# Battery drone for spraying field crops

## Who needs it and why
- Spraying contractors who treat wet, steep or small fields that a tractor can't enter.
- They run their own fleets and pay for every broken blade and lost working day.

## What it must do
- Carry 30 L (30 kg) of spray liquid.
- Fly for 5 minutes from a full tank on one battery, landing with a fifth of the charge left.
- Spray up to 14 L/min in all, with drop size set in flight separately from flow.
- Survive a landing at three times its weight, tank full, on two feet.
- A lost radio link must not stop the flight. A deliberate stop from the remote must.

## Handling
- Empty with battery: 38 kg at most, lifted by two people.
- Packed for the truck: 1,400 × 1,100 mm of floor and 750 mm high, done by hand without tools.
- Refill and battery change within 2 minutes.
- Blade or motor changed at the field's edge within 30 minutes, with hand tools.

## Fits the fleet's battery
- 48 V, 20 Ah, 6.7 kg.
- Body 168 × 136 mm, 317 mm tall without its carrying straps. The plug is on one side of the head.

## Environment and standard
- Crop chemicals, dust and a hose-down every evening.
- Spray system to ISO 23117-1 (environmental requirements).

## Business
- 3,000 a year.
- Works cost €4,500 at most, without battery and remote.
- The maker builds light farm machinery. Assembly is by hand with simple jigs, and the tool budget does not cover a left and a right version of every part.

---

## Weight, energy and load cases

The brief allows 30 + 38 = 68 kg in the air. I allow 34 kg empty, so 64 kg or 628 N: 157 N per rotor in hover. Three load cases follow:

- Peak thrust is 273 N per rotor. I size the arms for 290 N.
- A landing at three times the weight on two feet puts 3 × 628 / 2 = 942 N on each.
- Four fifths of the battery is 0.8 × 48 × 20 = 768 Wh. Five minutes then allows 9.2 kW.

## Layout

| Choice | Taken | Alternative | Why it loses |
|---|---|---|---|
| Lift | four 1,110 mm rotors, 7.8 kW in hover | four 800 mm rotors | power rises by 1,110/800 to 10.8 kW: 4.3 minutes |
| | | six 800 mm rotors | about 8.8 kW and 5.2 minutes before the spray gear takes its share, and two more arms, motors and controllers to buy and repair |
| Packing | arms swing sideways on upright pins | arms fold down | the tip is 508 mm from a pin that stands 407 mm above the floor |
| Battery | in a well through frame and tank | standing on the deck | 407 + 31 + 317 = 755 mm, over the limit |
| Arm tube | aluminium, stock 44.45 × 1.2 mm | carbon fibre | saves about 0.5 kg in all and costs more |
| Drops | spinning discs | pressure nozzles | flow and drop size change together |

Four rotors have no spare: a failed motor brings the aircraft down. I accept that for the cost and repair aims, but not over people: the flight controller holds the aircraft inside a mapped area that is kept clear of them, and does not take off without one. How far it stays from the edge has to be worked out from height, speed, the 2 s for which the rotors run on without commands and the drift in a landing without position, and may leave a strip unsprayed.

## Rotors driven without gears

Hover asks 8.3 N m at 2,000 rpm, and peak 14.5 N m at 2,650 rpm, which is 4.0 kW. The bought stator and magnets give 8.5 N m continuously and 15 N m at peak. Hover with a full tank leaves only about 2% of the first, so the windings' heat on a hot day has to be tested. At 68 kg hover would ask 8.8 N m, hence my tighter weight allowance. Two 6003 bearings carry the shaft.

The blade holder rocks 9° each way on an 8 mm pin, so uneven lift between the blades does not bend the shaft. Each blade turns on its own 8 mm shoulder screw: it swings away on a strike, folds for transport, and comes off with one screw and nut. The discs pass about 150 mm apart.

## An arm that bends only when told to

At the frame's mouth, 654 mm from the rotor, the tube carries 290 × 0.654 = 190 N m. With a section modulus of 1.72 cm³ that is 110 MPa, against a yield of about 276 MPa.

At the fold, a round knuckle turns in a cast barrel that is open on one side. A gate closes the opening, a lever draws it tight, and a plastic catch keeps the lever down. The gate's rubber pad presses with about 650 N, 51 mm from the pin: 33 N m. The rotor's torque and leaning thrust push the same way, with up to 14.5 + 6.2 = 21 N m, so the joint stays seated.

The barrel is alike above and below. Turned over, one casting serves left and right arms.

Front arms fold first, 130° backward. The rear arms then fold 98.5° forward, outside them.

## Tank, legs and liquid

The tank, pumps and legs form one module under the frame, held by eight M6 screws and connected by two hose unions and one plug. The tank has a filler on each side, a drained well for the battery and a sump at its lowest point.

Two peristaltic pumps give 8 L/min each, and their pinched tubes hold the liquid when they stop. Hoses run outside the frame and enter the rear arms beyond a rubber bung, so no liquid passes through the electrical housing. Each feeds a 66 mm disc on a lance under a rear rotor. The lance folds 90° once its wing knob is loosened.

## Current, signals and stopping

The rotors draw about 160 A in hover and 380 A at peak, the spray gear and electronics 11 A more. The battery socket takes 200 and 400 A. With the larger disc motors called for below the peak comes to 380 + 21 = 401 A: the controllers must then limit it, or the socket must grow. Two copper bars of 101 mm² feed a pair of 10 mm² leads for each arm. The leads bow round the hinge pin inside the knuckle and plug into a finned controller on the tube.

The flight board stands on four gel mounts at about 20 Hz, below the rotors' 33 Hz. A separate stop line trips all four controllers. It acts when raised, so a break in this line does not stop the rotors; the price is that a broken line cannot carry a stop. A controller that loses its commands too holds its speed for 2 s and then runs down. The stop is therefore also sent as a command: the radio reports it to the flight board, which passes it to all four controllers. Before each take-off, with the rotors at rest, the flight controller has the radio raise the line, and lifts off only if all four report the trip. A radio that is cut off altogether carries no stop, and gives no position either, since it holds the satellite receiver. The aircraft can't fly home then: it lands at once by its terrain radar, and drifts with the wind.

## Pieces and processes at 3,000 a year

| Pieces | Material | Process, and what it asks |
|---|---|---|
| Frame halves, barrel, gate, lever, motor mount, motor base and bell, controller case, nose tray, avionics case, camera head | aluminium A380 | die casting: draft, even walls; fits machined afterwards |
| Arm tubes, rails | 6061-T6 | sawn from stock, drilled in jigs |
| Leg hoops | 6061-T6 | bent soft, then aged |
| Knuckle, atomizer pod; motor shaft | 6061-T6; stainless 303 | turned |
| Hub yoke, blade holder | 6061-T6 | forged, then milled |
| Motor cover; bus bars | 5052; copper | stamped; sawn |
| Blades, lances, brackets, handles, leg joints, hangers, rail straps, root collars, controller saddles and caps, hatch, bus carrier | PA6-GF30, flame-retardant for saddles, hatch and carrier | injection moulding: draft, cored thick places |
| Guards, arm clips, battery guide | PA6 | injection moulding |
| Cover, grille, radome, antenna posts | ASA | injection moulding |
| Catch, atomizer disc; lamp lens | acetal; PC | injection moulding |
| Tank | HDPE | rotational moulding: one hollow piece with well and drain tunnel |
| Caps, strainer bowl | PP | injection moulding |
| Circuit boards | FR4 | etched and assembled |

Battery, pumps, radars, cameras, radio, bearings, seals and connectors are bought.

## Order of assembly, and repair

1. Build each motor and screw it to its mount.
2. Build the arms. Bond and dowel the tubes into knuckle and barrel, drawing the leads through as they join.
3. Lay the four arms in the lower frame, close the upper frame on them, and screw the leads to the bars through the hatch.
4. Add electronics and nose, then the tested spray module, the radar head on a bead of silicone, lances, blades and battery.

A motor comes off with its blades' hub after one plug and four M6 screws. A bent outer tube is replaced together with its bonded knuckle, and the leads must be drawn through again. That is workshop work.

## Check against the brief

| Target | Verdict |
|---|---|
| 30 L, 30 kg | designed for it; volume to be tested by filling. Peak thrust is 4 × 273 / 628 = 1.74 times the weight |
| 5 minutes | to be flown; at 64 kg, 768 Wh / (7.8 kW + 0.5 kW for the spray gear) gives about 5.5 minutes, or 5.2 with the larger disc motors called for below |
| 14 L/min | pumps are rated 16; to be tested, since the 5 mm ports run at 6.8 m/s at full flow |
| Drop size separate from flow | missed: a disc reaches 16,000 rpm only up to 2 L/min, and 4,000 rpm at 8. For 7 L/min each, the 100 W disc motors must give way to larger ones of 100 × 7 / 2 = 350 W. Their size and cooling, and the pods, lances, leads and fuses to suit, have still to be worked out; flight time then falls to 768 Wh / 8.8 kW, about 5.2 minutes |
| Hard landing | to be tested; leg hoop about 160 MPa in bending and twist. The plastic hangers are the weak spot: they hold only if the side rails take most of the twist. That share has still to be worked out; if it falls short, the hangers must be thicker and cast in aluminium, with a second bolt each |
| Lost link, deliberate stop | both provided for while the radio itself works, the stop by its line and as a command; with the radio cut off, the aircraft lands at once and can't be stopped from the remote, which misses both. That takes a second receiver for position and stop, on its own lead; all to be tested |
| 38 kg | estimated 30, allowance 34; to be weighed, and the lift by two people at its two handles to be tried |
| Packed size | height under 650 mm; floor estimated at 1,235 × 970 mm, to be measured. No tools, but the folding order matters |
| 2-minute turnround | caps open in half a turn and a finger latch frees the battery; to be timed |
| 30-minute repair | blade and motor need hand tools only; to be timed |
| Fleet battery | fits as drawn, with 0.6 mm clearance on each side of its body; whether that covers the scatter of packs and guides is to be tried with the fleet's own, and that they can give 401 A is to be tested |
| Chemicals, hose-down | to be tested; frame, flight-board case, controllers and the radar and camera housing are sealed. The housing's joints, screw bosses and camera bezels are set in silicone. The nose's wall runs on to the radome, where a slot about 9 mm wide would else stay open, and a rubber seal has a hole for each lead |
| ISO 23117-1 | to be tested |
| €4,500 | not costed. Stock tube, four rotors and shared castings serve it |
| 3,000 a year, few handed tools | processes suit the volume; only blades, tees and feet need two moulds |

The model that follows does not yet have the larger disc motors or the second receiver. Until the distance to the area's edge and the rails' share of a hard landing are worked out, and the stop tested both ways, I release it for no flight over a field; without the disc motors and that receiver, for no sale.

design.py (build123d, millimetres) builds the pieces and their assembly, and ends with product, the parts list, where each made piece names the folder of its shop programs. Its other words: bodies: what moves as one, the first standing still; joins: how the copies of a body hold; joints: a tree, each at 0 in the pose drawn; stops: copies that meet at the end of a range; cables: drawn only; order: each copy with the way it comes from, and how far; show: about six seconds of the product at work; set: formed after fitting; limbs: a latch, tab or flap that bends as part of its piece; carries: the load of its use; yearly: how many are made in a year; spec: the ratings, loads, sizes and flows of such a product; drives: what moves each axis; tools: tool points with their payload; balances: it walks, flies, swims or balances. Part 1 of 5:

FILE: design.py
"""Agricultural spraying quadcopter with a 30 L tank module: four folding arms, teetering rotors, two rotary atomizers."""

import functools
import math
from typing import NamedTuple

from build123d import *


# ---- General
DRAFT = 1  # degrees, the usual one on moulded and cast faces
RIB_DRAFT = 2  # on the shallow ribs and openings of die castings
FORGE_DRAFT, FORGE_STOCK = 3, 1
ROOT_FILLET = 1  # where the walls, ribs and bosses of stiff mouldings meet
STOCK = 0.6  # left on cast faces that are machined
PITCH = {2.5: 0.45, 3: 0.5, 4: 0.7, 5: 0.8, 6: 1, 8: 1.25, 12: 1.75, 20: 1}
CLEAR = {2.5: 2.9, 3: 3.4, 4: 4.5, 5: 5.5, 6: 6.6, 8: 9}  # clearance holes
GROMMET_HOLE = 10  # passes the plug of a signal lead; the grommets are split
TAPE, TAPE_GAP = 3, 2  # square foam tape seals the electric housings, squeezed by a third
PILOT = {2.9: 2.4, 3.5: 2.9, 4.2: 3.5}  # holes for thread-forming screws
UP, DOWN = (0, 0, 1), (0, 0, -1)
BOTH = (1, -1)
CUT, KEEP = Mode.SUBTRACT, Mode.INTERSECT
four = lambda x, y: [(i * x, j * y) for i in BOTH for j in BOTH]  # a rectangular pattern

# ---- Arms. An arm's own frame has its origin on the fold pin, x outward along the tube
ARM_Z = 407
ARM_ANGLE = 41  # from x, in plan
FOLD_X, FOLD_Y = 305, 348
ARM_REACH = 432  # fold pin to rotor axis
FOLD_RANGE, REAR_FOLD_RANGE = 130, 122.2  # a rear arm that is folded alone ends at the tank
REAR_STOWED = 98.5  # the front arms fold first, to their stop; the rear ones lie outside them
TUBE_D, TUBE_WALL = 44.45, 1.2
SOCKET_D = 44.6  # with the bond gap
ROOT_END, ROOT_MOUTH, ROOT_BOLT = -300, -222, -279  # along the arm: tube end, frame face, cross bolt
ROOT_SIZE, ROOT_SCREW, ROOT_COLLAR = 62, 24, 5
CRUSH_D, CRUSH_LENGTH = 8, 43.3  # keeps the cross bolt from crushing the tube
COLLAR_SEAL, COLLAR_RECESS = (TUBE_D, 50, TAPE), 1.8
BUNG_X, BUNG_LENGTH, BUNG_BEAD, BUNG_POWER, BUNG_SIGNAL = -236, 12, 0.9, 10.5, (11, 6)  # the rubber plug that shuts the inner tube round its leads
HOSE_INLET_X = -175  # where the hose enters a rear arm, beyond the plug

# ---- Hinge and lock
PIN_D = 8  # shoulder screws at hinge, teeter and blades
KNUCKLE_R, KNUCKLE_NOSE, KNUCKLE_SEAT, KNUCKLE_END = 27, -17, 30, 74
GAP_END, GAP_HALF, GAP_CORNER = 28, 14, 10  # lets the leads out of the knuckle as the arm folds
CHANNEL_R = KNUCKLE_R + 0.3
BARREL_R, BARREL_START, BARREL_SEAT, BARREL_PAD, BARREL_WAY = 31.5, -102, -55, 35, 41.4
BUSH_D, BUSH_LENGTH, BUSH_TOP, BUSH_WAY, TEETER_BUSH = 10, 5, 26.4, 8.5, 12  # each stops on a shoulder
DOWEL, DOWEL_LENGTH, DOWEL_SEAT, BARREL_DOWEL, KNUCKLE_DOWEL = 4, 6, 3.97, -80, 36  # clock the bonded tubes and back up the glue
FOLD_PAD, FOLD_PAD_AT, FOLD_PAD_SEAT = (20, 12, 3), (-11, 19), KNUCKLE_R + 2.3  # rubber in the barrel's cheeks grips the folded knuckle
LOCK_X, LOCK_WIDTH, LOCK_SLOT, LOCK_FLOOR = 51, 22, 8, 30.5
LOCK_PIN, LOCK_PIN_LENGTH, LOCK_PIN_SEAT = 5, 22, 4.97  # ISO 2338, pressed in
TONGUE = LOCK_SLOT - 0.8  # with room for the coat
GATE_PIN, LEVER_PIN, HOOK_PIN = (-2, -37.5), (14, 38), (-33, 19)  # across the arm, and up
GATE_FACE = 6.5
GATE_PAD, GATE_PAD_SEAT = (12, 20, 2), KNUCKLE_R + 1.6  # a rubber pad in the gate keeps the lock tight
GATE_RANGE, LEVER_RANGE, CATCH_RANGE = 175, 100, 12
LEVER_WIDTH, CATCH_WIDTH, CATCH_Y = 20, 14, -43.5
TAIL_AT, TAIL_SLOPE, TAIL_THICK = (-57, 15.5), 25, 4  # underside of the lever's tail at the catch screw

# ---- Motor mount, guard, bracket and clip
MOUNT_ROLL, PAD_LEAN = 3, 2.5  # together they lean the rotor 4 degrees fore or aft
MOUNT_LENGTH, MOUNT_WIDTH, PAD_Z, PAD_THICK = 70, 54, 72, 6
MOUNT_BOLT, MOUNT_SCREW = 27, 11
MOUNT_SLIT = 3.175  # under the sleeve, so that the cross bolts draw it shut on the tube
MOTOR_SCREWS = four(13, 33)
MOTOR_PILOT, PILOT_DEPTH = 42, 2.5
GUARD_SCREWS = [(y, z) for y in (21, -21) for z in (30, -21)]
GUARD_NOSE, GUARD_FLOOR = 41, 9
BRACKET_THICK = 4
BRACKET_RIB_X, BRACKET_RIB_TOP = 18.4, 16
LANCE_DROP, LANCE_HOLE, LANCE_SEAT = 68, 14, 4.5
LANCE_RANGE, STOP_LUG, STOP_LUG_HIGH, STOP_RIB = 90, (14, 17.4), 5, 2.2  # radii and height of the lugs, half a rib of the lance
CLIP_X, CLIP_WIDTH, CLIP_OFFSET, JAW_LIFT = 208, 16, 62, 2
CLIP_WALL, RIVET_HOLE = 3.6, 4.1
HOSE_D, TAIL_D, HOSE_HOLE_X, HOSE_HOLE_D = 12, 8.4, ARM_REACH - 51, 22

# ---- Speed controller, about the tube's axis
ESC_X = ARM_REACH - 143
ESC_LENGTH, ESC_WIDTH, ESC_FLOOR, ESC_ROOF, ESC_TOP, ESC_WALL = 122, 60, 27, 59, 66, 2
ESC_NOSE, ESC_FIN_PITCH = 84, 5
ESC_CLAMPS, ESC_SIDE_SCREWS, ESC_SIDE_Z, ESC_SIDE_BOSS = four(52, 28), (30, -30), 36, 35
ESC_SLOTS, ESC_SLOT_Z, ESC_STUD_X = ((-52, -38), (-12, 12), (38, 52)), 32, -32
ESC_RIM, ESC_BOARD_Z, GAP_PAD_Z = ESC_FLOOR + TAPE_GAP, ESC_ROOF - ESC_WALL - 4, ESC_ROOF - ESC_WALL - 2  # the solder joints have 4 under the roof
ESC_BOARD_SCREWS, GAP_PAD = [(x, k * 19) for x in (42, -36) for k in BOTH], (6, 38, -18, 18)
ESC_INLET_X, ESC_INLET_D, ESC_INLET_Z = -24, 22, 17.5
ARM_PLUG_D, ARM_PLUG_END, ARM_POLE, ARM_SIGNAL = 18, 5, 4.5, 6  # the arm's harness plugs into the controller's floor
PHASE_Y, PHASE_Z, PHASE_HOLE = (-9, 0, 9), 36.5, 7

# ---- Motor, from its seat on the mount
MOTOR_R, MOTOR_SEAM, MOTOR_TOP = 72, 15, 43.5
SHAFT_D, SHAFT_HEAD, SHAFT_TOP = 17, 22, 47.5
BEARING_D, BEARING_WIDTH, BEARING_Z = 35, 10, (3, 19)  # 6003 ball bearings
SHAFT_END, END_WASHER = BEARING_Z[0] + 0.3, 1.5  # the shaft ends short, so that its screw clamps the inner rings
CIRCLIP_GROOVE, CIRCLIP_SLOT, CIRCLIP_THICK = 37, 1.6, 1.5  # DIN 472, 35 x 1.5
SPACER_HIGH = BEARING_Z[1] - BEARING_Z[0] - BEARING_WIDTH
STATOR_BORE, STATOR_R, STATOR_Z, STATOR_STACK, SLOTS, POLES = 90, 65, 16, 18, 36, 42
RING_BORE, RING_TOP = 138, 39
BELL_NOSE, BELL_DISC, FAN_RIBS = BEARING_Z[1] + BEARING_WIDTH, 41, 24
COVER_THICK, COVER_SCREWS = 1.21, [(62, 0), (0, 62), (-62, 0), (0, -62)]
YOKE_SCREWS = four(8.5, 15)
RIM_PIN, RIM_PIN_Z = 2, 37

# ---- Teetering hub and blades, along x; heights from the motor's seat
YOKE_Z = MOTOR_TOP + COVER_THICK
YOKE_LENGTH, YOKE_WIDTH, YOKE_GAP, YOKE_FLOOR = 36, 55, 40, 5
TEETER_Z, TEETER_RANGE, TEETER_STOP_X = 88, 9, 17.4
TEETER_PAD = (6, 38, 2)  # a bumper on each edge of the yoke's floor
BLADE_Z, BLADE_BOLT, BLADE_RANGE, BLADE_STOWED = 77, 48, 101, 85
HOLDER_THICK, HOLDER_WIDTH, HOLDER_SLOT, BOLT_SINK, HOLDER_FLARE = 30, 39.8, 17.4, 2.5, (3, 1.1)
ROOT_THICK, WASHER_THICK, ROOT_R = 14, 1.6, 17
ROOT_WEB, FRICTION_RING = 2, (15.6, 21.4, 6)  # a rubber ring on each side of the root, squeezed to 5.1 by the washers
PROP_R, PROP_ANGLE = 555, 47
# radius, leading edge ahead, its height, chord, pitch angle, thickness
BLADE_ROWS = [(60, 16, 0, 32, 0, 13), (75, 17, 0, 35, 0, 13), (90, 21, 3.5, 48, 10, 11), (110, 27, 8.5, 74, 17, 8), (135, 32, 12.5, 94, 19, 6),
    (180, 32, 14.5, 88, 18, 6), (260, 29, 17.5, 77, 15.5, 5.7), (350, 25, 21, 66, 12.5, 5), (440, 20, 23, 54, 10.5, 4), (510, 14, 23.5, 41, 9, 3.2),
    (PROP_R, 6, 22.5, 20, 8.5, 2.2)]
# A rotor lifts 157 N at 2000 rpm with 8.3 N m, and 273 N at 2650 rpm with 14.5 N m. The blade rises so that its pull offsets the lift's bending:
# at full speed the neck bears 26 MPa, and the blade twists under 1 degree
BLADE_SECTIONS, BLADE_CAMBER = 24, 0.045
NECK_SKIN, NECK_WEB, NECK_WEBS, NECK_CORED = 4.4, 3.4, (0.1, 0.31, 0.52, 0.73), (63, 135)  # the neck is cored from below between webs, at these parts of its chord

# ---- Centre frame; heights from the arms' axis, where its halves meet, but HOOP_Z from the floor
FRAME_HALF, FRAME_X, FRAME_Y, FRAME_WALL = 31, 132, 205, 2.2
WELL_X, WELL_Y = 92, 76
FRAME_RIM = TAPE_GAP / 2  # the halves stand apart by their seal, so that their screws clamp the arm tubes
ROOT_CLAMPS, ROOT_CRADLE, FRAME_SEAT = [(x, y) for x in (-264, -293) for y in (29, -29)], -293, 8  # in the arm's frame
RIM_SCREWS, RIM_PILLAR, RIM_DOWEL, RIM_DOWEL_TOP = [(122, 0), (-122, 0)], 14.4, (5.5, 7, 8), 4.5  # at each, a collared dowel locates the halves and sets them apart
DOWEL_SLOT = 0.6  # the left dowel's seat is a slot, this much longer each way, for the castings' scatter
POST_AT, POST_TOP, POST_SPIGOT, POST_SCREW_Z = -258, 155, 96, 89
HANDLE_X, HANDLE_TOP, HANDLE_WIDTH, HANDLE_FOOT = 111, 146, 32, (112, 45)  # behind the posts
HOOP_Y, HOOP_Z, HANGER_X, HANGER_PLATE = 196, 331, 118, 4.5
HANGER_SCREWS, HANGER_SCREW_Z = (-12, 12), 32  # from the hoop's axis
GUIDE_SCREWS, GUIDE_TOP = [*four(101, 52), (35, 123), (-35, 123)], 56
SOCKET_Y, SOCKET_TOP, SOCKET_SCREW, BUS_X = 98, 65, 44, 17
BUS_THICK, BUS_Z, BUS_SCREWS = 6.35, 18, (116, 130, 144, 158, 172)
BUS_WIDTH, BUS_ENDS, LUG_PALM = 15.875, (-9, BUS_SCREWS[-1] - SOCKET_Y + 7), 1.9  # 1/4 x 5/8 inch flat
FUSE_PITCH, FUSE_TAB, DATA_HOLE = 30, 0.8, 9  # the MIDI fuse at the power board's tap, and the way of the battery's data lead
POWER_BOARD_Y, POWER_BOARD_Z, POWER_SCREWS = 146, -23, four(41, 35)
HATCH_THICK, HATCH_SCREWS = 4, [(k * x, y) for x, y in ((30, 96), (56, POWER_BOARD_Y), (24, 196)) for k in BOTH]
WALL_PORT_Z, NOSE_WAY_D = -15, 22  # the module's M20 x 1 socket in the rear wall, the seal of the nose's leads in the front wall
HOSE_PORTS, EAR_THICK = [(k * 57, 228) for k in BOTH], 3  # two M12 bulkheads on ears outside the frame
BULKHEAD_HIGH, BULKHEAD_STEM, BULKHEAD_TURN, UNION_DEPTH, UNION_END, TAIL_REACH = 10, 22, 38, 11, 30, 22

# ---- Battery, 13 cells of 20 Ah; heights from the arms' axis
BATTERY_X, BATTERY_Y, BATTERY_FOOT, BATTERY_TOP, BATTERY_PLUG_TOP = 84, 68, -212, 105, 92

# ---- Nose; heights from the arms' axis
NOSE_X, NOSE_FRONT, NOSE_TOP, NOSE_FLOOR = 45, -347, 29.5, 3
NOSE_WAY, HEAD_WAY, HEAD_WAY_D, TERRAIN_WAY = 16, (-274, 12), 14, (16, -222)  # openings for the leads
NOSE_LEADS, AERIAL_LEADS = [(x, 4) for x in (-5, 0, 5)], [(x, -3) for x in (-6, -2, 2, 6)]  # in the front wall's seal
HEAD_LEADS = (-4, 0, 4)  # heights in the seal of the camera head's way
NOSE_SCREWS = [(x, y) for x in (-33, 33) for y in (-170, -190)]
NOSE_RIB_X, NOSE_RIB_DEPTH = 42.5, 14
COVER_BOSSES = [(x, y, z) for x in (-31, 31) for y, z in ((-322, 60), (-238, 74))]
COVER_WALL, COVER_STEP, COVER_RIM = 2, -224, 67
COVER_CROWN = [(-360, 69), (-300, 85), (-230, 95), (-155, 99), (-85, 98)]  # y, height
WINDOW_X, WINDOW_Z, WINDOW_HIGH = 32, 33, 27
CASE_Y, CASE_X, CASE_LENGTH, CASE_TOP, CASE_SCREWS, CASE_EAR = -146, 72, 108, 62, four(78, 24), 5
DAMPERS, DAMPER_HIGH = four(42, 30), 10  # gel mounts of 0.15 N/mm under 40 g: 20 Hz, below the rotors' 33
RADAR_Y, RADAR_Z, RADOME_D, RADOME_END, RADOME_FLANGE = -405, -20, 92, 118, 4
HEAD_SIDE, HEAD_FRONT, HEAD_ARM = -105, -470, -76
RADOME_SCREWS = [(-455, 22), (-368, 22), (-432, -86), (-394, -86)]
HEAD_SCREWS = [(-340, 12), (-298, -8), (-266, -8)]
CAMERA_X, CAMERAS = -74, ((0, 31), (-39, 27))  # height and bezel
RADIO_Y, RADIO_SCREWS, TERRAIN_SCREWS = -280, four(0, 45)[:2], [(36, -280), (-36, -280)]

# ---- Legs; heights from the floor
LEG_D, LEG_WALL, HOOP_X, HOOP_BEND = 28.575, 1.5, 184, 60  # 1 1/8 inch tube
LEG_RAKE, LEG_SPLAY = 20, 8  # the hoop's plane from upright; each leg in that plane
RAIL_D, RAIL_Z = 22.225, 190  # 7/8 inch tube
SLEEVE_R, SHOE_R, SHOE_LENGTH, BOLT_SEAT = 18, 19, 110, 18.5
FOOT_RIB, FOOT_RIB_THICK = (31, 58), 1.4  # along the shoe and up the leg; in each half
TEE_BOLTS, RAIL_BOLT, FOOT_BOLTS = (52, -18), 42, (48, 86)  # along the leg, up from the rail or the shoe

# ---- Tank, 30 L
TANK_WALL, TANK_PARTING, TANK_TOP, TANK_X, TANK_NOSE_TOP = 2.2, 295, 347, 318, 311
TANK_SLOPE, TANK_BELLY, TANK_KEEL, TANK_SUMP = 20, 168, 91, 68
NECK_X, NECK_D, NECK_BORE, NECK_TOP = 216, 102, 86, 372
CAP_TOP, CAP_SKIRT, CAP_GASKET, VENT_HOLE = 13, -9, (87, 96, TAPE), 8
NECK_LEAD, NECK_STARTS, NECK_CREST, NECK_RIB, NECK_THREAD = 24, 4, 53.6, 2.4, (-11, -3.5)  # a buttress thread, its heights from the neck's top
CAP_BORE, CAP_LUG, CAP_LUG_ANGLE, CAP_LUG_TOP = NECK_CREST + 0.6, 51.8, 20, -6.5  # two radii
SUMP_Y, SUMP_BORE, SUMP_SCREWS = -75, 25, [(0, 33), (0, -33)]
SUMP_NECK, SUMP_NECK_END = 34.4, TANK_SUMP - 8  # the strainer's sleeve seals on its side
DRAIN_Y, DRAIN_D = 55, 22  # a tunnel through the tank drains the battery's well
STRAP_SCREWS, STRAP_FLANGE = four(31, 35), 4
STRAP_NIP, STRAP_PEG = 0.5, 6  # the screws draw the strap onto the rail; its peg holds the tank fore and aft
PUMP_X, PUMP_Y, PUMP_Z, PUMP_SCREW, PUMP_HEAD, PUMP_TAIL = 42, 115, 129, 27, 36, 30
NUT_D, NUT_HEAD = 7, 1  # closed M5 rivet nuts
LEVEL_AT, LEVEL_D = (0, -122), 24

# ---- Lance, from its pivot down
LANCE_LEAN, LANCE_HEAD_D, LANCE_END, POD_END, POD_D, POD_SPIGOT = 9.5, 46, -190, -236, 41, 38.6
LANCE_R = 22.5
POD_BORE, POD_FLOOR, POD_SCREW_Z, POD_PORT_Z, POD_FEED = 29, -218, -183, -227, 11
SPINNER_SCREW, SPINNER_SHAFT, SEAL_D, SEAL_HIGH = 9.5, 5, 12, 4
ELBOW_THREAD = 8
INSERT_D, INSERT_LENGTH, LANCE_WIRE_D = 8.1, 12.7, 14  # a heat-set insert M6, and a hole that passes the lead's plug
DISC_D, DISC_Z, DISC_RIBS = 66, -243, 18
LINE_CLIPS, LINE_X, CLIP_RIB = (-122, -173), -30, 3.4  # each clip is two ribs, as far apart as they are thick
LANCE_BAND, LANCE_SEAM, LANCE_RIB = (-50, -58), -179.5, (-113, -169)
POD_SEAM, CAP_SCREW_Z, CAP_SCREWS = -218, -222.5, range(45, 360, 90)  # the cap below the seam is one with the pod

# ---- Circuit boards
BOARD_THICK = 1.6
ESC_BOARD, POWER_BOARD, FLIGHT_BOARD = (114, 48), (92, 80), (98, 74)
SUPPLY_PADS, BUS_PORT, ESC_LAMP, PHASE_X = (ESC_INLET_X, 5.6), (4, -20.4), (-49.8, -11), 46  # on the controller board; plus lies at +y
INLET_PORT, INLET_POLE, MODULE_PORT, BATTERY_PORT = (16, 28), 2.5, (0, -20), (0, -35)  # on the power board; plus lies at +x
ARM_PORTS, ATOMIZER_PORT, FLIGHT_PORT = {-1: (39, -24), 1: (39, -14)}, (26, -6), (22, -33)  # on both sides; the arms' are front and rear
NOSE_PORTS, FLIGHT_INLET, INLET_PEG, NANO_PEGS = (-12, 0, 12), (20, 18), 5.8, (2.5, 8.4)  # on the flight board: front radar, radio and terrain radar along its front edge; an inlet on each side
FLIGHT_WAY_Y, FLIGHT_WAY_D, NOSE_WAYS_Y = CASE_Y + 42, 16, CASE_Y - 45  # their holes in the deck


# ======== Sketches and holes


def outline(points, plane=Plane.XY):
    """A flat face through corners (x, y) or (x, y, radius)."""
    corners, turns = [Vector(p[0], p[1]) for p in points], []
    for k, p in enumerate(points):
        here = corners[k]
        back, on = (corners[k - 1] - here).normalized(), (corners[(k + 1) % len(points)] - here).normalized()
        radius, half = p[2] if len(p) > 2 else 0, math.radians(back.get_angle(on)) / 2
        reach = radius / math.tan(half)
        turns.append((here + back * reach, here + (back + on).normalized() * (radius / math.sin(half) - radius), here + on * reach) if radius else (here,))
    edges = []
    for turn, following in zip(turns, turns[1:] + turns[:1]):
        if len(turn) > 1:
            edges.append(Edge.make_three_point_arc(*turn))
        if (following[0] - turn[-1]).length > 1e-5:
            edges.append(Edge.make_line(turn[-1], following[0]))
    face = Face(Wire(edges))
    return plane * (face if face.normal_at().Z > 0 else -face)


def inset(points, by):
    """The same corners with every side moved inward."""
    corners = [Vector(p[0], p[1]) for p in points]
    turn = math.copysign(1, sum(a.cross(b).Z for a, b in zip(corners, corners[1:] + corners[:1])))
    moved = []
    for k, p in enumerate(points):
        a, b = (corners[k] - corners[k - 1]).normalized(), (corners[(k + 1) % len(points)] - corners[k]).normalized()
        to = corners[k] + Vector(-a.Y - b.Y, a.X + b.X) * (turn * by / (1 + a.dot(b)))
        radius = max(p[2] - math.copysign(1, a.cross(b).Z * turn) * by, 0.4) if len(p) > 2 and p[2] else 0
        moved.append((to.X, to.Y, radius))
    return moved


def drafted(points, start, end, draft=DRAFT, plane=Plane.XY):
    """Two sections for a loft that has its full size at start and tapers toward end (it widens if draft is negative)."""
    return [outline(points, plane.offset(start)), outline(inset(points, abs(end - start) * math.tan(math.radians(draft))), plane.offset(end))]


def parted(points, low, high, draft=DRAFT, plane=Plane.XY, parting=0):
    """Three sections for a ruled loft that tapers both ways from its parting."""
    return [*drafted(points, parting, low, draft, plane)[::-1], drafted(points, parting, high, draft, plane)[1]]


def box(x0, x1, y0, y1, radius=0):
    return [(x0, y0, radius), (x1, y0, radius), (x1, y1, radius), (x0, y1, radius)]


def symmetric(*half):
    """The corners of an outline's right half, and their mirror images."""
    return [*half, *((-p[0], *p[1:]) for p in reversed(half) if p[0])]


def swapped(points):
    return [(p[1], p[0], *p[2:]) for p in points]


def polar(radius, angle):
    return radius * math.cos(math.radians(angle)), radius * math.sin(math.radians(angle))


def spun(points, angle, x=0, y=0):
    """Corners turned about the origin and then shifted."""
    c, s = polar(1, angle)
    return [(x + c * p[0] - s * p[1], y + s * p[0] + c * p[1], *p[2:]) for p in points]


def rod(at, along, d, length, draft=0):
    """A round boss or pin from a point, tapering by its draft."""
    plane = Plane(at, z_dir=along)
    return Solid.make_cone(d / 2, d / 2 - length * math.tan(math.radians(draft)), length, plane) if draft else Solid.make_cylinder(d / 2, length, plane)


def feet(*faces):
    """The edges round all that stands on some faces."""
    return [edge for face in faces for wire in face.inner_wires() for edge in wire.edges()]


def footed(feature, foot, radius=ROOT_FILLET):
    """A rib or boss with a fillet round its foot. foot: the plane that it stands on, facing it."""
    with BuildPart(mode=Mode.PRIVATE) as part:
        add(feature)
        extrude(outline(box(-500, 500, -500, 500), foot), -1)
        fillet(feet(part.faces().sort_by(SortBy.AREA)[-2]), radius)
        split(bisect_by=foot)
    return part.part


class Drilling(NamedTuple):
    """A machined hole. depth is that of the full diameter; tap and thread are the size and depth of its thread; lead is the chamfer at its mouth."""

    at: tuple
    along: tuple
    d: float
    depth: float
    tap: float = 0
    thread: float = 0
    flat: bool = False
    reamed: bool = False
    lead: float = 0


def tapped(at, along, size, thread):
    return Drilling(at, along, round(size - PITCH[size], 1), thread + 2 * PITCH[size], size, thread)


def drillings(holes):
    """What drills and taps take away."""
    taken = []
    for h in holes:
        point = 0 if h.flat or h.reamed else h.d / 2 / math.tan(math.radians(59))
        steps = [(h.tap / 2, 0), (h.tap / 2, h.thread), (h.d / 2, h.thread)] if h.tap else [(h.d / 2 + h.lead, 0), (h.d / 2, h.lead)] if h.lead else [(h.d / 2, 0)]
        section = outline([(0, 0), *steps, (h.d / 2, h.depth), (0, h.depth + point)], Plane.XZ)
        taken.append(Plane(h.at, z_dir=h.along) * Solid.revolve(section, 360, Axis.Z))
    return taken


def bush_bores(middle, along, half, seat, lead):
    """A seat for a bush at each end of a pin's way, its shoulder at seat from the middle."""
    end = lambda k: tuple(Vector(middle) + Vector(along) * k * half)
    way = lambda k: tuple(Vector(along) * -k)
    return [Drilling(end(1), way(1), BUSH_WAY, 2 * half + 1), *(Drilling(end(k), way(k), BUSH_D, half - seat, flat=True, reamed=True, lead=lead) for k in BOTH)]


def make_tape(plan, z):
    """A loop of foam tape at its full thickness, inside an outline."""
    with BuildPart() as tape:
        extrude(outline(plan, Plane.XY.offset(z)), TAPE)
        extrude(outline(inset(plan, TAPE), Plane.XY.offset(z)), TAPE, mode=CUT)
    return tape.part


# ======== Arm tubes and hinge


def dowel_hole(x, r, d, hand=1):
    """In the wall toward which the arm folds."""
    return Drilling((x, hand * r, 0), (0, -hand, 0), d, 7, reamed=True)


def inner_tube_holes(rear):
    r = TUBE_D / 2
    hose = [Drilling((HOSE_INLET_X, -r, 0), (0, 1, 0), HOSE_HOLE_D, 8)] if rear else []
    return [Drilling((ROOT_BOLT, 0, r), DOWN, CRUSH_D, TUBE_D + 1, reamed=True), dowel_hole(BARREL_DOWEL, r, DOWEL), *hose]


def make_inner_tube(rear):
    with BuildPart() as tube:
        with BuildSketch(Plane.YZ.offset(ROOT_END)):
            Circle(TUBE_D / 2)
            Circle(TUBE_D / 2 - TUBE_WALL, mode=CUT)
        extrude(amount=BARREL_SEAT - ROOT_END)
        add(drillings(inner_tube_holes(rear)), mode=CUT)
    return tube.part


def outer_tube_holes(hand):
    """hand: 1 where the arm folds anticlockwise, seen from above. The mount's holes are rolled with it."""
    r, across = TUBE_D / 2, (0, *polar(1, hand * MOUNT_ROLL))
    side = lambda x: (ARM_REACH + x, -r * across[1], -r * across[2])
    return [
        Drilling((ESC_X + ESC_INLET_X, 0, r), DOWN, ESC_INLET_D, 8),
        Drilling((HOSE_HOLE_X, 0, -r), UP, HOSE_HOLE_D, 8),
        Drilling((CLIP_X, 0, -r), UP, RIVET_HOLE, 4),
        dowel_hole(KNUCKLE_DOWEL, r, DOWEL, hand),
        *(Drilling(side(k * x), across, d, TUBE_D + 1) for x, d in ((MOUNT_BOLT, 6.2), (MOUNT_SCREW, CLEAR[4])) for k in BOTH),
    ]


def make_outer_tube(hand):
    with BuildPart() as tube:
        with BuildSketch(Plane.YZ.offset(KNUCKLE_SEAT)):
            Circle(TUBE_D / 2)
            Circle(TUBE_D / 2 - TUBE_WALL, mode=CUT)
        extrude(amount=ARM_REACH + MOUNT_LENGTH / 2 - 1 - KNUCKLE_SEAT)
        add(drillings(outer_tube_holes(hand)), mode=CUT)
    return tube.part


def make_root_collar():
    """Closes the frame's socket round the tube. Its back follows the draft of the frame halves, and holds a foam ring."""
    half, lean = ROOT_SIZE / 2, ROOT_SIZE / 2 * math.tan(math.radians(DRAFT))
    with BuildPart() as collar:
        loft(parted(box(-half, half, -half, half, 7), -1, 3, plane=Plane.YZ), ruled=True)
        extrude(outline([(0, 0), (-lean * 2, 2 * half), (-9, 0), (-lean * 2, -2 * half)], Plane.XZ), 2 * half, both=True, mode=CUT)
        add(rod((3, 0, 0), (1, 0, 0), TUBE_D + 7, ROOT_COLLAR - 3, 15))
        add([rod((-1, 0, 0), (1, 0, 0), SOCKET_D + 0.1, 8, -DRAFT), rod((COLLAR_RECESS, 0, 0), (-1, 0, 0), COLLAR_SEAL[1] + 0.4, 3, -DRAFT)], mode=CUT)
        add([rod((-1, y, z), (1, 0, 0), CLEAR[4], 8) for y, z in four(ROOT_SCREW, ROOT_SCREW)], mode=CUT)
    return collar.part


KNUCKLE_NOSE_R = math.sqrt(KNUCKLE_R**2 - KNUCKLE_NOSE**2)
KNUCKLE_RING = LOCK_X + LOCK_WIDTH / 2 + 0.5
KNUCKLE_OUTSIDE = [(0, KNUCKLE_R), (KNUCKLE_RING, KNUCKLE_R), (KNUCKLE_RING, 31), (KNUCKLE_RING + 4, 31), (KNUCKLE_RING + 5, 30), (KNUCKLE_RING + 5, KNUCKLE_R),
    (KNUCKLE_END - 1.5, KNUCKLE_R), (KNUCKLE_END, KNUCKLE_R - 1.5)]
KNUCKLE_INSIDE = [(KNUCKLE_END, SOCKET_D / 2 + 0.8), (KNUCKLE_END - 0.8, SOCKET_D / 2), (KNUCKLE_SEAT, SOCKET_D / 2), (KNUCKLE_SEAT, 20), (KNUCKLE_NOSE, 20)]
KNUCKLE_HOLES = [*bush_bores((0, 0, 0), UP, KNUCKLE_R, BUSH_TOP - BUSH_LENGTH, 0.8), dowel_hole(KNUCKLE_DOWEL, KNUCKLE_R, DOWEL_SEAT)]


def make_knuckle():
    """The sleeve on the outer tube. Its ball nose turns in the barrel; the window faces the side to which the arm folds."""
    with BuildPart() as knuckle:
        with BuildSketch():
            with BuildLine():
                RadiusArc((KNUCKLE_NOSE, KNUCKLE_NOSE_R), (0, KNUCKLE_R), KNUCKLE_R)
                Polyline(*KNUCKLE_OUTSIDE, *KNUCKLE_INSIDE, (KNUCKLE_NOSE, KNUCKLE_NOSE_R))
            make_face()
        revolve(axis=Axis.X)
        extrude(outline(box(KNUCKLE_NOSE - 15, GAP_END, -GAP_HALF, GAP_HALF, GAP_CORNER), Plane.XZ), -KNUCKLE_R - 1, mode=CUT)
        add(drillings(KNUCKLE_HOLES), mode=CUT)
    return knuckle.part


def lock_pin_hole(y, z, d=LOCK_PIN_SEAT):
    return Drilling((LOCK_X + LOCK_WIDTH / 2, y, z), (-1, 0, 0), d, LOCK_WIDTH + 1, reamed=True)


BARREL_HOLES = [
    Drilling((0, 0, BARREL_PAD), DOWN, PIN_D, 2 * BARREL_PAD + 1, reamed=True, lead=0.5),
    dowel_hole(BARREL_DOWEL, KNUCKLE_R, DOWEL_SEAT),
    *(lock_pin_hole(y, k * z) for y, z in (GATE_PIN, HOOK_PIN) for k in BOTH),
]


def lock_slot(parting, top, bottom):
    """The slot between the two cheeks of the lock ring, narrowest at the parting."""
    with BuildPart(mode=Mode.PRIVATE) as slot:
        loft(parted(box(LOCK_X - LOCK_SLOT / 2, LOCK_X + LOCK_SLOT / 2, bottom, top), -50, 50, -DRAFT, Plane.XZ, -parting), ruled=True)
        add(rod((0, 0, 0), (1, 0, 0), 2 * LOCK_FLOOR, 80), mode=CUT)
    return slot.part


def barrel_way():
    """From the tube's socket to the channel."""
    return rod((BARREL_SEAT - 1, 0, 0), (1, 0, 0), BARREL_WAY, 16, DRAFT)


def make_hinge_barrel(machined=True):
    """Open toward +y, where the arm swings out. A land in the channel stops the open arm. Alike above and below, so it serves both hands."""
    start, end, (x, y), (w, h, _) = LOCK_X - LOCK_WIDTH / 2, LOCK_X + LOCK_WIDTH / 2, FOLD_PAD_AT, FOLD_PAD
    stop = lambda y: -(CHANNEL_R + y * math.cos(math.radians(180 - FOLD_RANGE))) / math.sin(math.radians(180 - FOLD_RANGE))
    with BuildPart() as ring:
        loft(parted(box(start, end, -50, 50), -10, 46, plane=Plane.XZ), ruled=True)
        extrude(outline(swapped(symmetric((0, -43), (22, -42.5, 6), (41.5, -20, 8), (45, 0), (44, 5.5, 3), (0, 5.5))), Plane.YZ), 80, mode=KEEP)
        add([lock_slot(0, 60, 6), lock_slot(0, -6, -60)], mode=CUT)
    with BuildPart() as pads:
        revolve(outline(swapped(symmetric((0, 0), (BARREL_PAD + 1, 0), (BARREL_PAD + 1, 9), (24, 15), (0, 15))), Plane.XZ), Axis.Z)
        loft(parted(box(-20, 20, -BARREL_PAD, BARREL_PAD), -16, 16, 0.6, Plane.XZ), ruled=True, mode=KEEP)
        loft(parted(symmetric((9, 0.4 - BARREL_PAD), (26, -30.5), (26, 30.5), (9, BARREL_PAD - 0.4)), -1.5, 1.5, plane=Plane.XZ), ruled=True)
    with BuildPart() as cheeks:
        loft(drafted(box(x - w / 2 - 3, x + w / 2 + 3, -BARREL_R - 0.6, BARREL_R + 0.6, 1.5), 0, -y - h / 2 - 0.5, plane=Plane.XZ))
    with BuildPart() as channel:
        loft(drafted(box(-46, 80, -CHANNEL_R, CHANNEL_R), 0, -40, -DRAFT, Plane.XZ))
        add(rod((-46, 0, 0), (1, 0, 0), 2 * CHANNEL_R, 126))
        extrude(outline([(-42.3, -40), (90, -40), (90, 40), (-43.7, 40)]), 40, both=True, mode=KEEP)
    with BuildPart() as barrel:
        revolve(outline([(BARREL_START, 0), (BARREL_START, 26), (BARREL_START + 2, 27), (-58, 27), (-37, BARREL_R, 20), (start + 2, BARREL_R),
            (start + 2, 0)]), Axis.X)
        add(pads.part)
        extrude(outline([(stop(40), 40), (stop(22), 22), (-43.3, 7), (-34, 12), (22, 12), (start - 2, 5.5), (70, 5.5), (70, 40)]), 50, both=True, mode=CUT)
        add([ring.part, cheeks.part])
        add(channel.part, mode=CUT)
        loft(drafted(box(x - w / 2 - 0.2, x + w / 2 + 0.2, -FOLD_PAD_SEAT, FOLD_PAD_SEAT), h / 2 - y, -40, -0.6, Plane.XZ), mode=CUT)
        extrude(outline(box(start + 1, end - 1, -6, 6), Plane.XZ.offset(KNUCKLE_R)), 1)
        loft(drafted(box(LOCK_X - 7.5, LOCK_X + 7.5, -2.6, 2.6, 1.5), 31, 46, -DRAFT, Plane.XZ), mode=CUT)
        add(rod((BARREL_START, 0, 0), (1, 0, 0), SOCKET_D - 2 * STOCK, BARREL_SEAT - BARREL_START - STOCK, DRAFT), mode=CUT)
        add(barrel_way(), mode=CUT)
        if machined:
            add(rod((BARREL_START, 0, 0), (1, 0, 0), SOCKET_D, BARREL_SEAT - BARREL_START), mode=CUT)
            add(rod((BARREL_START, 0, 0), (1, 0, 0), SOCKET_D + 1.6, 0.8, 45), mode=CUT)
            add(drillings(BARREL_HOLES), mode=CUT)
    return barrel.part


GATE_HOLES = [lock_pin_hole(*GATE_PIN, LOCK_PIN + 0.1), lock_pin_hole(*LEVER_PIN)]


def make_lock_gate(machined=True):
    """The swinging half of the lock ring."""
    (y, z), tongue, (w, h, _) = GATE_PIN, TONGUE / 2, GATE_PAD
    with BuildPart() as seat:
        add(rod((0, 0, 0), (1, 0, 0), 2 * GATE_PAD_SEAT, 80))
        loft(drafted(inset(box(LOCK_X - w / 2, LOCK_X + w / 2, -h / 2, h / 2), -0.4), -30, -20, -DRAFT, Plane.XZ), mode=KEEP)
    with BuildPart() as lug:
        loft(parted(box(LOCK_X - tongue, LOCK_X + tongue, -50, -20), -24, 16, plane=Plane.XZ, parting=-GATE_FACE), ruled=True)
        extrude(outline([(y - 6, z - 6, 5.5), (GATE_FACE, z - 6.4), (21, z + 6), (18, z + 10), (GATE_FACE, z + 6.4), (y - 6, z + 6, 5.5)], Plane.YZ),
            80, mode=KEEP)
    with BuildPart() as gate:
        loft(drafted(box(LOCK_X - LOCK_WIDTH / 2, LOCK_X + LOCK_WIDTH / 2, -50, 50), -GATE_FACE, -46, plane=Plane.XZ))
        extrude(outline([(GATE_FACE, 45), (20, 44.4, 6), (42, 21, 8), (43, 0), (42, -19, 8), (24, -32, 6), (GATE_FACE, -32.5)], Plane.YZ), 80, mode=KEEP)
        add([lock_slot(GATE_FACE, 60, 2), lock_slot(GATE_FACE, -2, -26)], mode=CUT)
        add(lug.part)
        add([rod((0, 0, 0), (1, 0, 0), 2 * CHANNEL_R, 80), seat.part], mode=CUT)
        if machined:
            add(drillings(GATE_HOLES), mode=CUT)
    return gate.part


def make_gate_pad():
    """At its full thickness. The shut gate squeezes it by a fifth, with about 650 N."""
    w, h, thick = GATE_PAD
    with BuildPart() as pad:
        revolve(outline(box(LOCK_X - w / 2, LOCK_X + w / 2, GATE_PAD_SEAT - thick, GATE_PAD_SEAT)), Axis.X)
        extrude(outline(box(0, 40, -h / 2, h / 2), Plane.YZ), 80, mode=KEEP)
    return pad.part


def make_pad(size):
    """A flat rubber pad at its full thickness, its adhesive side on z = 0."""
    w, h, thick = size
    with BuildPart() as pad:
        extrude(outline(box(-w / 2, w / 2, -h / 2, h / 2)), thick)
    return pad.part


TAIL_UP = (0, *polar(1, 90 + TAIL_SLOPE))
HOOK_LINE = math.degrees(math.atan2(LEVER_PIN[1] - HOOK_PIN[1], LEVER_PIN[0] - HOOK_PIN[0]))
LEVER_HOLES = [lock_pin_hole(*LEVER_PIN, LOCK_PIN + 0.1), Drilling((LOCK_X, *TAIL_AT), TAIL_UP, CLEAR[3], 8)]


def lever_slot():
    """The slot in the lever's back."""
    with BuildPart(mode=Mode.PRIVATE) as slot:
        extrude(outline([(-31, 37), (-41, 28.5), (-41, 80), (-31, 80)], Plane.YZ), 80)
        loft(drafted(box(LOCK_X - 2, LOCK_X + 2, -39.5, -32.5, 1.5), 25, 80, -DRAFT), mode=KEEP)
    return slot.part


def make_lock_lever(machined=True):
    """Its hook passes behind the barrel's pin and draws the gate onto the knuckle."""
    plane, (y, z), r = Plane.YZ.offset(LOCK_X), LEVER_PIN, LOCK_PIN / 2
    hook = spun([(-6, 12), (-9.5, 4), (-8.5, -7, 1.5), (-r - 1.3, -7, 1), (-r, -2.5), (-r, r, r), (5, r)], HOOK_LINE, *HOOK_PIN)
    tail = spun([(9, TAIL_THICK, 20), (-7, TAIL_THICK, 10), (-16, 7.5, 1.5), (-17.5, 3.5, 1.5), (-8, 0, 8), (11, 0)], TAIL_SLOPE, *TAIL_AT)
    back = [(y - 5, 49.6, 2), (-19, 49, 30)]
    with BuildPart() as lever:
        loft(parted([*back, *tail, (-19.5, 44, 22), (-2, 45.8, 20), (y - 5, 45.6)], -LEVER_WIDTH / 2, LEVER_WIDTH / 2, plane=plane), ruled=True)
        loft(parted([(y + 6, z + 7, 5), (y - 4, 48), (-19, 46), *hook, (-16, 30, 20), (2, 33, 20), (y + 6, z - 6.5, 5.5)], -TONGUE / 2, TONGUE / 2,
            plane=plane), ruled=True)
        add(lever_slot(), mode=CUT)
        if machined:
            add(drillings(LEVER_HOLES), mode=CUT)
    return lever.part


CATCH_HOLES = [Drilling((LOCK_X, *TAIL_AT), tuple(-v for v in TAIL_UP), CLEAR[3], 3)]


def make_safety_catch(machined=True):
    """A spring finger under the lever's tail. Its barb snaps under the bridge of the barrel's ring."""
    plane, y = Plane.YZ.offset(LOCK_X), CATCH_Y
    foot = spun([(8.5, 0), (-6, 0), (-6, -2.5), (6.5, -2.5, 1)], TAIL_SLOPE, *TAIL_AT)
    with BuildPart() as catch:
        loft(parted([*foot, (y - 1.6, 9, 6), (y - 1.6, -8, 5), (y - 6.8, -15.2, 0.8), (y - 5, -16.5, 0.8), (y, -10, 6), (y, 10, 8)], -CATCH_WIDTH / 2,
            CATCH_WIDTH / 2, plane=plane), ruled=True)
        extrude(outline([(y - 1, -5.7), (y + 3.1, -5.7), (y + 3.1, -6.4), (y - 1.6, -11)], plane), 3, both=True)
        if machined:
            add(drillings(CATCH_HOLES), mode=CUT)
    return catch.part


# ======== Motor mount and what it carries

PAD = Pos(0, 0, PAD_Z) * Rot(0, PAD_LEAN, 0)  # the motor's seat, in the mount's frame
on_pad = lambda *p: tuple((PAD * Pos(*p)).position)
PAD_UP = tuple(Plane(PAD).z_dir)
PAD_HOLES = [Drilling(on_pad(x, y, 0), tuple(-v for v in PAD_UP), CLEAR[6], PAD_THICK + 1) for x, y in MOTOR_SCREWS]
MOUNT_ROOM = symmetric((10, 26, 2), (22.8, 13, 1), (22.8, 22, 2), (17, 26, 2), (17, 38), (18.6, 41, 2), (18.6, PAD_Z - PAD_THICK - 2, 3))
MOUNT_HOLES = [
    *(Drilling((k * MOUNT_BOLT, MOUNT_WIDTH / 2, 0), (0, -1, 0), 6.2, MOUNT_WIDTH + 1) for k in BOTH),
    *(tapped((x, y * MOUNT_WIDTH / 2, 0), (0, -y, 0), 4, 7) for x, y in four(MOUNT_SCREW, 1)),
    *(tapped((MOUNT_LENGTH / 2, y, z), (-1, 0, 0), 4, 9) for y, z in GUARD_SCREWS),
]


def mount_cores(end):
    """What is hollow in one end of the mount: the column's room, the sleeve's bore, and leads for the guard's screws."""
    half = MOUNT_LENGTH / 2
    room = Solid.make_loft([face.outer_wire() for face in drafted(MOUNT_ROOM, 0, end * half, -DRAFT, Plane.YZ)])
    return [room, rod((end * half, 0, 0), (-end, 0, 0), SOCKET_D - 2 * STOCK, half, DRAFT),
        *(rod((end * half, y, z), (-end, 0, 0), 2.8, 8, DRAFT) for y, z in GUARD_SCREWS)]


def make_motor_mount(machined=True):
    """A slit sleeve that clamps the tube, a hollow fluted column, and the motor's leaning seat."""
    half, side, lean = MOUNT_LENGTH / 2, MOUNT_WIDTH / 2, math.tan(math.radians(DRAFT))
    with BuildPart() as pad:
        extrude(outline(symmetric((0, -PAD_THICK - 28 * lean), (42, 14 * lean - PAD_THICK), (42, 0.3), (0, 0.3 + 42 * lean)), Plane.YZ), 30, both=True)
        extrude(outline(swapped(symmetric((0, -27), (22, -26, 8), (40.5, -18, 7), (40.5, 18, 7), (22, 26, 8), (0, 27)))), 10, both=True, mode=KEEP)
    with BuildPart() as relief:
        loft(parted(box(-24, 24, -40, -9, 4), -side - 1, side + 1, -DRAFT, Plane.XZ), ruled=True)
        add(rod((-half, 0, 0), (1, 0, 0), SOCKET_D + 6, MOUNT_LENGTH), mode=CUT)
    with BuildPart() as mount:
        extrude(outline(symmetric((0, -27), (side, -26.3, 5), (side, 37.5, 4), (0, 38.2)), Plane.YZ), half, both=True)
        loft(parted(box(-23, 23, 36, PAD_Z - 4), -22, 22, plane=Plane.XZ), ruled=True)
        for x in (-21, 0, 21):
            loft(parted(box(x - 2.4, x + 2.4, 36, PAD_Z - 4), -25.5, 25.5, plane=Plane.XZ), ruled=True)
        add(PAD * pad.part)
        add(relief.part, mode=CUT)
        add(mount_cores(1) + mount_cores(-1), mode=CUT)
        if machined:
            add(rod((-half, 0, 0), (1, 0, 0), SOCKET_D, MOUNT_LENGTH), mode=CUT)
            add(rod((-half, 0, 0), (1, 0, 0), SOCKET_D + 1.6, 0.8, 45), mode=CUT)
            extrude(outline(box(-half, half, -MOUNT_SLIT / 2, MOUNT_SLIT / 2)), -30, mode=CUT)
            add([rod(on_pad(0, 0, 0), PAD_UP, 120, 8), rod(on_pad(0, 0, -PILOT_DEPTH), PAD_UP, MOTOR_PILOT, 3)], mode=CUT)
            add(drillings(PAD_HOLES + MOUNT_HOLES), mode=CUT)
    return mount.part

def make_tip_guard():
    """A bumper on the mount's end, open toward -x, with four ribbed ears. A band round its nose is sunk between two rims."""
    plane, wall, low, high = Plane.YZ, 2.9, -35, 46

    def sections(by):
        steps = ((0, 16.9, 0, 9), (24, 16.3, 1.5, 8), (GUARD_NOSE - 5 - by / 2, 15.6, 5.5, 5), (GUARD_NOSE - by, 11, 7.5, 4))
        return [outline(inset(box(-w, w, low + less, high - less, r), by), plane.offset(x)) for x, w, less, r in steps]

    with BuildPart() as band:
        extrude(outline([(29, low + 13, 5), (50, low + 11), (50, high - 11), (29, high - 13, 5)], Plane.XZ), 20, both=True)
        loft(sections(1.1), ruled=True, mode=CUT)
    with BuildPart() as guard:
        loft(sections(0), ruled=True)
        extrude(outline(symmetric((28, -29, 6), (28, -11, 3), (24.5, -6, 3), (24.5, 15, 3), (28, 20, 3), (28, 38, 6)), plane), 2.5)
        for y, z in GUARD_SCREWS:
            loft(drafted(box(*sorted((y * 0.68, y * 1.22)), z - 4.3, z + 4.3, 3), 2.5, GUARD_FLOOR, plane=plane))
            v, side = z - math.copysign(8.5, z), math.copysign(1, y)
            loft([outline(box(*sorted((side * 14.8, side * w)), v - t, v + t), plane.offset(x))
                for x, w, t in ((2.5, 26.5, 1.2), (GUARD_FLOOR, 26, 1), (22, 15.6, 0.7))], ruled=True)
        add(band.part, mode=CUT)
        loft(sections(wall), ruled=True, mode=CUT)
        add([rod((0, y, z), (1, 0, 0), CLEAR[4], GUARD_FLOOR, -DRAFT) for y, z in GUARD_SCREWS], mode=CUT)
    return guard.part


def make_lance_bracket():
    """Drawn flat: x along the arm, y up, z away from the mount. Two lugs on its back reach into the lance's head and end its swing."""
    t, y = BRACKET_THICK, -LANCE_DROP
    edge = symmetric((11, y - 50, 8), (24, y - 26, 20), (28, y, 30), (24, -36, 20), (35, -14, 8), (35, 16, 4))
    with BuildPart() as ribs:
        for k in BOTH:
            loft(drafted(box(k * BRACKET_RIB_X - 2.1, k * BRACKET_RIB_X + 2.1, y + 13, 14.5), t, BRACKET_RIB_TOP))
        extrude(outline([(y, 0), (y + 12, t + 7), (-40, BRACKET_RIB_TOP - 0.1), (3, BRACKET_RIB_TOP - 0.1), (15, t + 2), (15, 0)], Plane.YZ), 30,
            both=True, mode=KEEP)
    with BuildPart() as tray:
        loft(drafted(inset(edge, 2.6), t, t + 4, -DRAFT))
        fillet(tray.edges().group_by(Axis.Z)[0], ROOT_FILLET)
    with BuildPart() as lug:
        revolve(outline([(STOP_LUG[0], 0), (STOP_LUG[1], 0), (STOP_LUG[1] - 0.1, -STOP_LUG_HIGH), (STOP_LUG[0] + 0.1, -STOP_LUG_HIGH)], Plane.XZ), Axis.Z)
        free = 90 - LANCE_RANGE / 2
        loft(drafted(inset([(0, 0), polar(40, -free), polar(40, free)], STOP_RIB - 0.25), 0, -STOP_LUG_HIGH), mode=KEEP)
    with BuildPart() as bracket:
        loft(drafted(edge, 0, t + 3))
        add(tray.part, mode=CUT)
        loft(drafted(symmetric((12, -36, 2), (13.5, -11, 2)), t, t + 1.5, 10))
        ring = [(0, t - 1), (23.5, t - 1), (23.5, t), (21.93, t, ROOT_FILLET), (21.4, t + 8), (19.4, t + 8), (18.6, LANCE_SEAT, ROOT_FILLET), (0, LANCE_SEAT)]
        revolve(outline(ring, Plane.XZ.offset(-y)), Axis((0, y, 0), UP))
        add([footed(ribs.part, Plane.XY.offset(t)), *(Pos(0, y) * Rot(0, 0, turn) * lug.part for turn in (0, 180))])
        add([rod((k * MOUNT_BOLT, 0, t), UP, CAP_HEADS[6][0] + 0.4, 3, -DRAFT) for k in BOTH], mode=CUT)
        add([rod((x, v, 0), UP, d, 6, -DRAFT) for x, v,
            d in [(0, y, LANCE_HOLE), *((k * x, 0, d) for x, d in ((MOUNT_BOLT, CLEAR[6]), (MOUNT_SCREW, CLEAR[4])) for k in BOTH)]], mode=CUT)
    return bracket.part


CLIP_HOLES = [Drilling((0, 0, -28), UP, RIVET_HOLE, 7)]


def make_arm_clip(machined=True):
    """A ring on the tube and a spring jaw toward +y, tied by two straps and a web."""
    # The jaw is a buffer between the folded arms, which the pads in the hinges hold
    r, c, half, wall = SOCKET_D / 2, CLIP_OFFSET, CLIP_WIDTH / 2, CLIP_WALL
    with BuildPart() as clip:
        add([rod((0, y, z), (k, 0, 0), 2 * (r + wall), half, DRAFT) for y, z in ((0, 0), (c, JAW_LIFT)) for k in BOTH])
        straps = [(5, -17), (20, -33, 7), (42, -33, 7), (c - 5, JAW_LIFT - 17), (c - 5, JAW_LIFT + 17), (40, 35, 7), (20, 37, 7), (5, 17)]
        loft(parted(straps, -half + 0.2, half - 0.2, plane=Plane.YZ), ruled=True)
        with BuildPart(mode=CUT):
            for k in BOTH:
                loft(drafted(inset(straps, 3), k * 1.4, k * half, -DRAFT, Plane.YZ))
            add([rod((-half, y, z), (1, 0, 0), 2 * (r + wall) + 0.2, CLIP_WIDTH) for y, z in ((0, 0), (c, JAW_LIFT))], mode=CUT)
        add([rod((0, y, z), (k, 0, 0), SOCKET_D, half, -DRAFT / 2) for y, z in ((0, 0), (c, JAW_LIFT)) for k in BOTH], mode=CUT)
        loft(parted(spun([(0, 0), (8, -20), (40, -26), (40, 26), (8, 20)], 0, c, JAW_LIFT), -half, half, -DRAFT, Plane.YZ), ruled=True, mode=CUT)
        for k in BOTH:
            loft(parted(spun([(9, k * 20.6, 1), (25, k * 26.5, 1), (24, k * 29.6, 1), (8, k * 24)], 0, c, JAW_LIFT), -half + 0.1, half - 0.1,
                plane=Plane.YZ), ruled=True)
        if machined:
            add(drillings(CLIP_HOLES), mode=CUT)
    return clip.part


# ======== Speed controller

ESC_SEAT = ESC_WIDTH / 2 + 0.1
ESC_PLAN = swapped(symmetric((ESC_WIDTH / 2, -ESC_LENGTH / 2, 5), (ESC_WIDTH / 2, ESC_LENGTH / 2, 5)))
ESC_NOSE_PLAN = box(ESC_LENGTH / 2 - 10, ESC_NOSE, -19, 19, 5)


def saddle_windows(k):
    """The screw holes and drain slots in one side wall of the saddle."""
    start = k * (ESC_SEAT - 0.6)
    slots = [drafted(box(x0, x1, ESC_SLOT_Z - 0.9, ESC_SLOT_Z + 0.9, 0.8), -start, -k * 40, -DRAFT, Plane.XZ) for x0, x1 in ESC_SLOTS]
    return [*(rod((x, start, ESC_SIDE_Z), (0, k, 0), CLEAR[4], 10, -DRAFT) for x in ESC_SIDE_SCREWS), *(Solid.make_loft([f.outer_wire() for f in slot]) for slot in slots)]


def make_esc_saddle():
    """The controller's floor. Two cradles under it sit on the tube; a sleeve in the tube's hole holds the supply socket, and keeps it from turning."""
    half, side, under = ESC_LENGTH / 2, ESC_SEAT + 3.4, ESC_FLOOR - 2.5
    below = Plane((0, 0, under), z_dir=DOWN)
    inner, lean = ESC_SEAT - 0.05, (42 - ESC_FLOOR) * math.tan(math.radians(DRAFT))
    section = [(inner - 2, under), (inner - 2, ESC_FLOOR), (inner, ESC_FLOOR, ROOT_FILLET), (inner + lean, 42), (side - 0.1 - lean, 42), (side - 0.1, ESC_FLOOR), (side - 0.1, under)]
    with BuildPart() as wall:
        extrude(outline(section, Plane.YZ), half, both=True)
        extrude(outline(symmetric((half - 6, ESC_FLOOR), (half - 6 - lean, 42)), Plane.XZ), -side, mode=KEEP)
    with BuildPart() as block:
        loft(drafted(box(-6.5, 6.5, -side + 0.3, side - 0.3, 3), under, 0.5))
    with BuildPart() as pocket:
        loft(drafted(box(-3.8, 3.8, -23.8, 23.8, 2), 0.5, under))
        fillet(pocket.edges().group_by(Axis.Z)[-1], ROOT_FILLET)
    with BuildPart() as cradle:
        add(footed(block.part, below))
        extrude(outline(box(-9, 9, -side + 0.2, side - 0.2)), under, mode=KEEP)
        add(pocket.part, mode=CUT)
    with BuildPart() as saddle:
        loft(drafted(swapped(symmetric((side, -half - 1, 3), (side, half + 1, 3), (20, half + 3), (20, ESC_NOSE + 1, 5))), under, ESC_FLOOR))
        for k in BOTH:
            add(Rot(0, 0, 90 - 90 * k) * wall.part)
            add([rod((x, k * (side - 1), ESC_SIDE_Z), (0, k, 0), 10.4, ESC_SIDE_BOSS - side + 1, 5) for x in ESC_SIDE_SCREWS])
            add(saddle_windows(k), mode=CUT)
            add(Pos(k * ESC_CLAMPS[0][0], 0) * cradle.part)
        add(rod((-half - 5, 0, 0), (1, 0, 0), TUBE_D, ESC_LENGTH + 10), mode=CUT)
        add([rod((x, y, 0), UP, PILOT[4.2] + 0.2, under, 0.6) for x, y in ESC_CLAMPS], mode=CUT)
        add(footed(rod((ESC_INLET_X, 0, under), DOWN, ESC_INLET_D - 0.4, under - ESC_INLET_Z, DRAFT), below))
        add(rod((ESC_INLET_X, 0, ESC_INLET_Z), UP, ARM_PLUG_D + 0.2, 10, -DRAFT), mode=CUT)
    return saddle.part


def make_esc_cap():
    """The lower half of the controller's clamp, with a stud for a tie-down strap."""
    half, r, x = ESC_LENGTH / 2, TUBE_D / 2, ESC_CLAMPS[0][0]
    with BuildPart() as cap:
        revolve(outline([(-half, 0), (-half + 1, r + 3), (half - 1, r + 3), (half, 0)]), Axis.X)
        extrude(outline(box(-70, 70, -0.5, 40), Plane.XZ), 40, both=True, mode=CUT)
        extrude(outline(symmetric((x - 20, -15, 4), (x - 9, 0)), Plane.XZ), 40, both=True, mode=CUT)
        for k in BOTH:
            loft(drafted(box(k * x - 7, k * x + 7, -33, 33, 3), -0.5, -5))
        add([rod((ESC_STUD_X, 0, -r), DOWN, 6, 9), rod((ESC_STUD_X, 0, -r - 9), DOWN, 11, 2.5, 15)])
        add(rod((-half - 5, 0, 0), (1, 0, 0), TUBE_D, ESC_LENGTH + 10), mode=CUT)
        add([rod((x, y, 0), DOWN, 4.5, 5, -DRAFT) for x, y in ESC_CLAMPS] + [rod((x, y, -5), DOWN, 8.6, 20, -DRAFT) for x, y in ESC_CLAMPS], mode=CUT)
    return cap.part


PHASE_PORT = Pos(ESC_NOSE, 0, ESC_RIM) * Rot(0, -DRAFT, 0) * Pos(0, 0, PHASE_Z - ESC_RIM)  # on the drafted end of the nose
ESC_CASE_HOLES = [
    *(tapped((x, k * ESC_WIDTH / 2, ESC_SIDE_Z), (0, -k, 0), 4, 7) for x in ESC_SIDE_SCREWS for k in BOTH),
    *(tapped((x, y, ESC_BOARD_Z), UP, 3, 6) for x, y in ESC_BOARD_SCREWS),
    *(Drilling((ESC_NOSE, y, PHASE_Z), (-1, 0, 0), PHASE_HOLE, 4) for y in PHASE_Y),
    Drilling((ESC_LAMP[0] - 1.6, -ESC_LAMP[1], ESC_ROOF), DOWN, 6, 3),
]


def make_esc_case(machined=True):
    """The finned heat sink, open below. The board hangs under its roof; a pedestal reaches down to the bridge's gap pad."""
    w = ESC_WALL
    with BuildPart() as case:
        loft(drafted(ESC_PLAN, ESC_RIM, ESC_ROOF))
        loft(drafted(ESC_NOSE_PLAN, ESC_RIM, 53))
        loft(drafted(inset(ESC_PLAN, w), ESC_RIM, ESC_ROOF - w), mode=CUT)
        loft(drafted(inset(ESC_NOSE_PLAN, w), ESC_RIM, 53 - w), mode=CUT)
        fins = [drafted(box(x - 1, x + 1, -28.5, 28.5), ESC_ROOF, ESC_TOP - max(x - 42, 0) / 3, 2) for x in range(-45, 56, ESC_FIN_PITCH)]
        add([Solid.make_loft([f.outer_wire() for f in fin]) for fin in fins])
        loft(drafted(inset(box(*GAP_PAD, 1), -0.4), ESC_ROOF - w, GAP_PAD_Z, 2))
        add([rod((x, y, ESC_ROOF), UP, 7.6, ESC_TOP - ESC_ROOF - 0.5, 2) for x, y in ESC_BOARD_SCREWS])
        add([rod((x, y, ESC_ROOF - w), DOWN, 7.6, ESC_ROOF - w - ESC_BOARD_Z, 2) for x, y in ESC_BOARD_SCREWS])
        for x in ESC_SIDE_SCREWS:
            for k in BOTH:
                loft(drafted(box(x - 3.6, x + 3.6, *sorted((k * 24.5, k * (ESC_WIDTH / 2 - 1.2))), 1), ESC_ROOF - w + 0.5, ESC_FLOOR + 4))
        if machined:
            add(drillings(ESC_CASE_HOLES), mode=CUT)
    return case.part


def make_esc_seal():
    """Foam tape under the case's rim."""
    half, nose = ESC_LENGTH / 2, ESC_NOSE_PLAN[2][1]
    return make_tape(swapped(symmetric((ESC_WIDTH / 2, -half, 5), (ESC_WIDTH / 2, half, 5), (nose, half), (nose, ESC_NOSE, 5))), ESC_FLOOR)


def make_esc_lens():
    """The white lamp bar over the light hole in the case's roof."""
    x = -ESC_LENGTH / 2
    with BuildPart() as lens:
        loft(drafted(box(x + 0.6, x + 13, -29, 29, 4.6), ESC_ROOF, ESC_TOP, 3))
        fillet(lens.edges().group_by(Axis.Z)[-1], 3)
        loft(drafted(box(x + 2.8, x + 10.8, -26.8, 26.8, 2.5), ESC_ROOF, ESC_TOP - 2.2, 6), mode=CUT)
    return lens.part


# ======== Motor

BASE_HOLES = [tapped((x, y, 0), UP, 6, 12) for x, y in MOTOR_SCREWS]
STATOR_TOP = STATOR_Z + STATOR_STACK
LIP_R, PILOT_Z = 15.5, -2
BASE_BORE = [(BEARING_D / 2 + 0.49, PILOT_Z), (BEARING_D / 2 - 0.01, PILOT_Z + 0.5), (BEARING_D / 2 - 0.01, BELL_NOSE), (LIP_R, BELL_NOSE)]
BASE_PILOT = [(MOTOR_PILOT / 2 - 0.44, PILOT_Z), (MOTOR_PILOT / 2 - 0.04, PILOT_Z + 0.4), (MOTOR_PILOT / 2 - 0.04, 0), (MOTOR_PILOT / 2 + 2, 0)]
BASE_DRUM = [(STATOR_BORE / 2 - 0.53, STATOR_TOP), (STATOR_BORE / 2 - 0.03, STATOR_TOP - 0.5), (STATOR_BORE / 2 - 0.03, STATOR_Z),
    (STATOR_BORE / 2 + 3, STATOR_Z)]
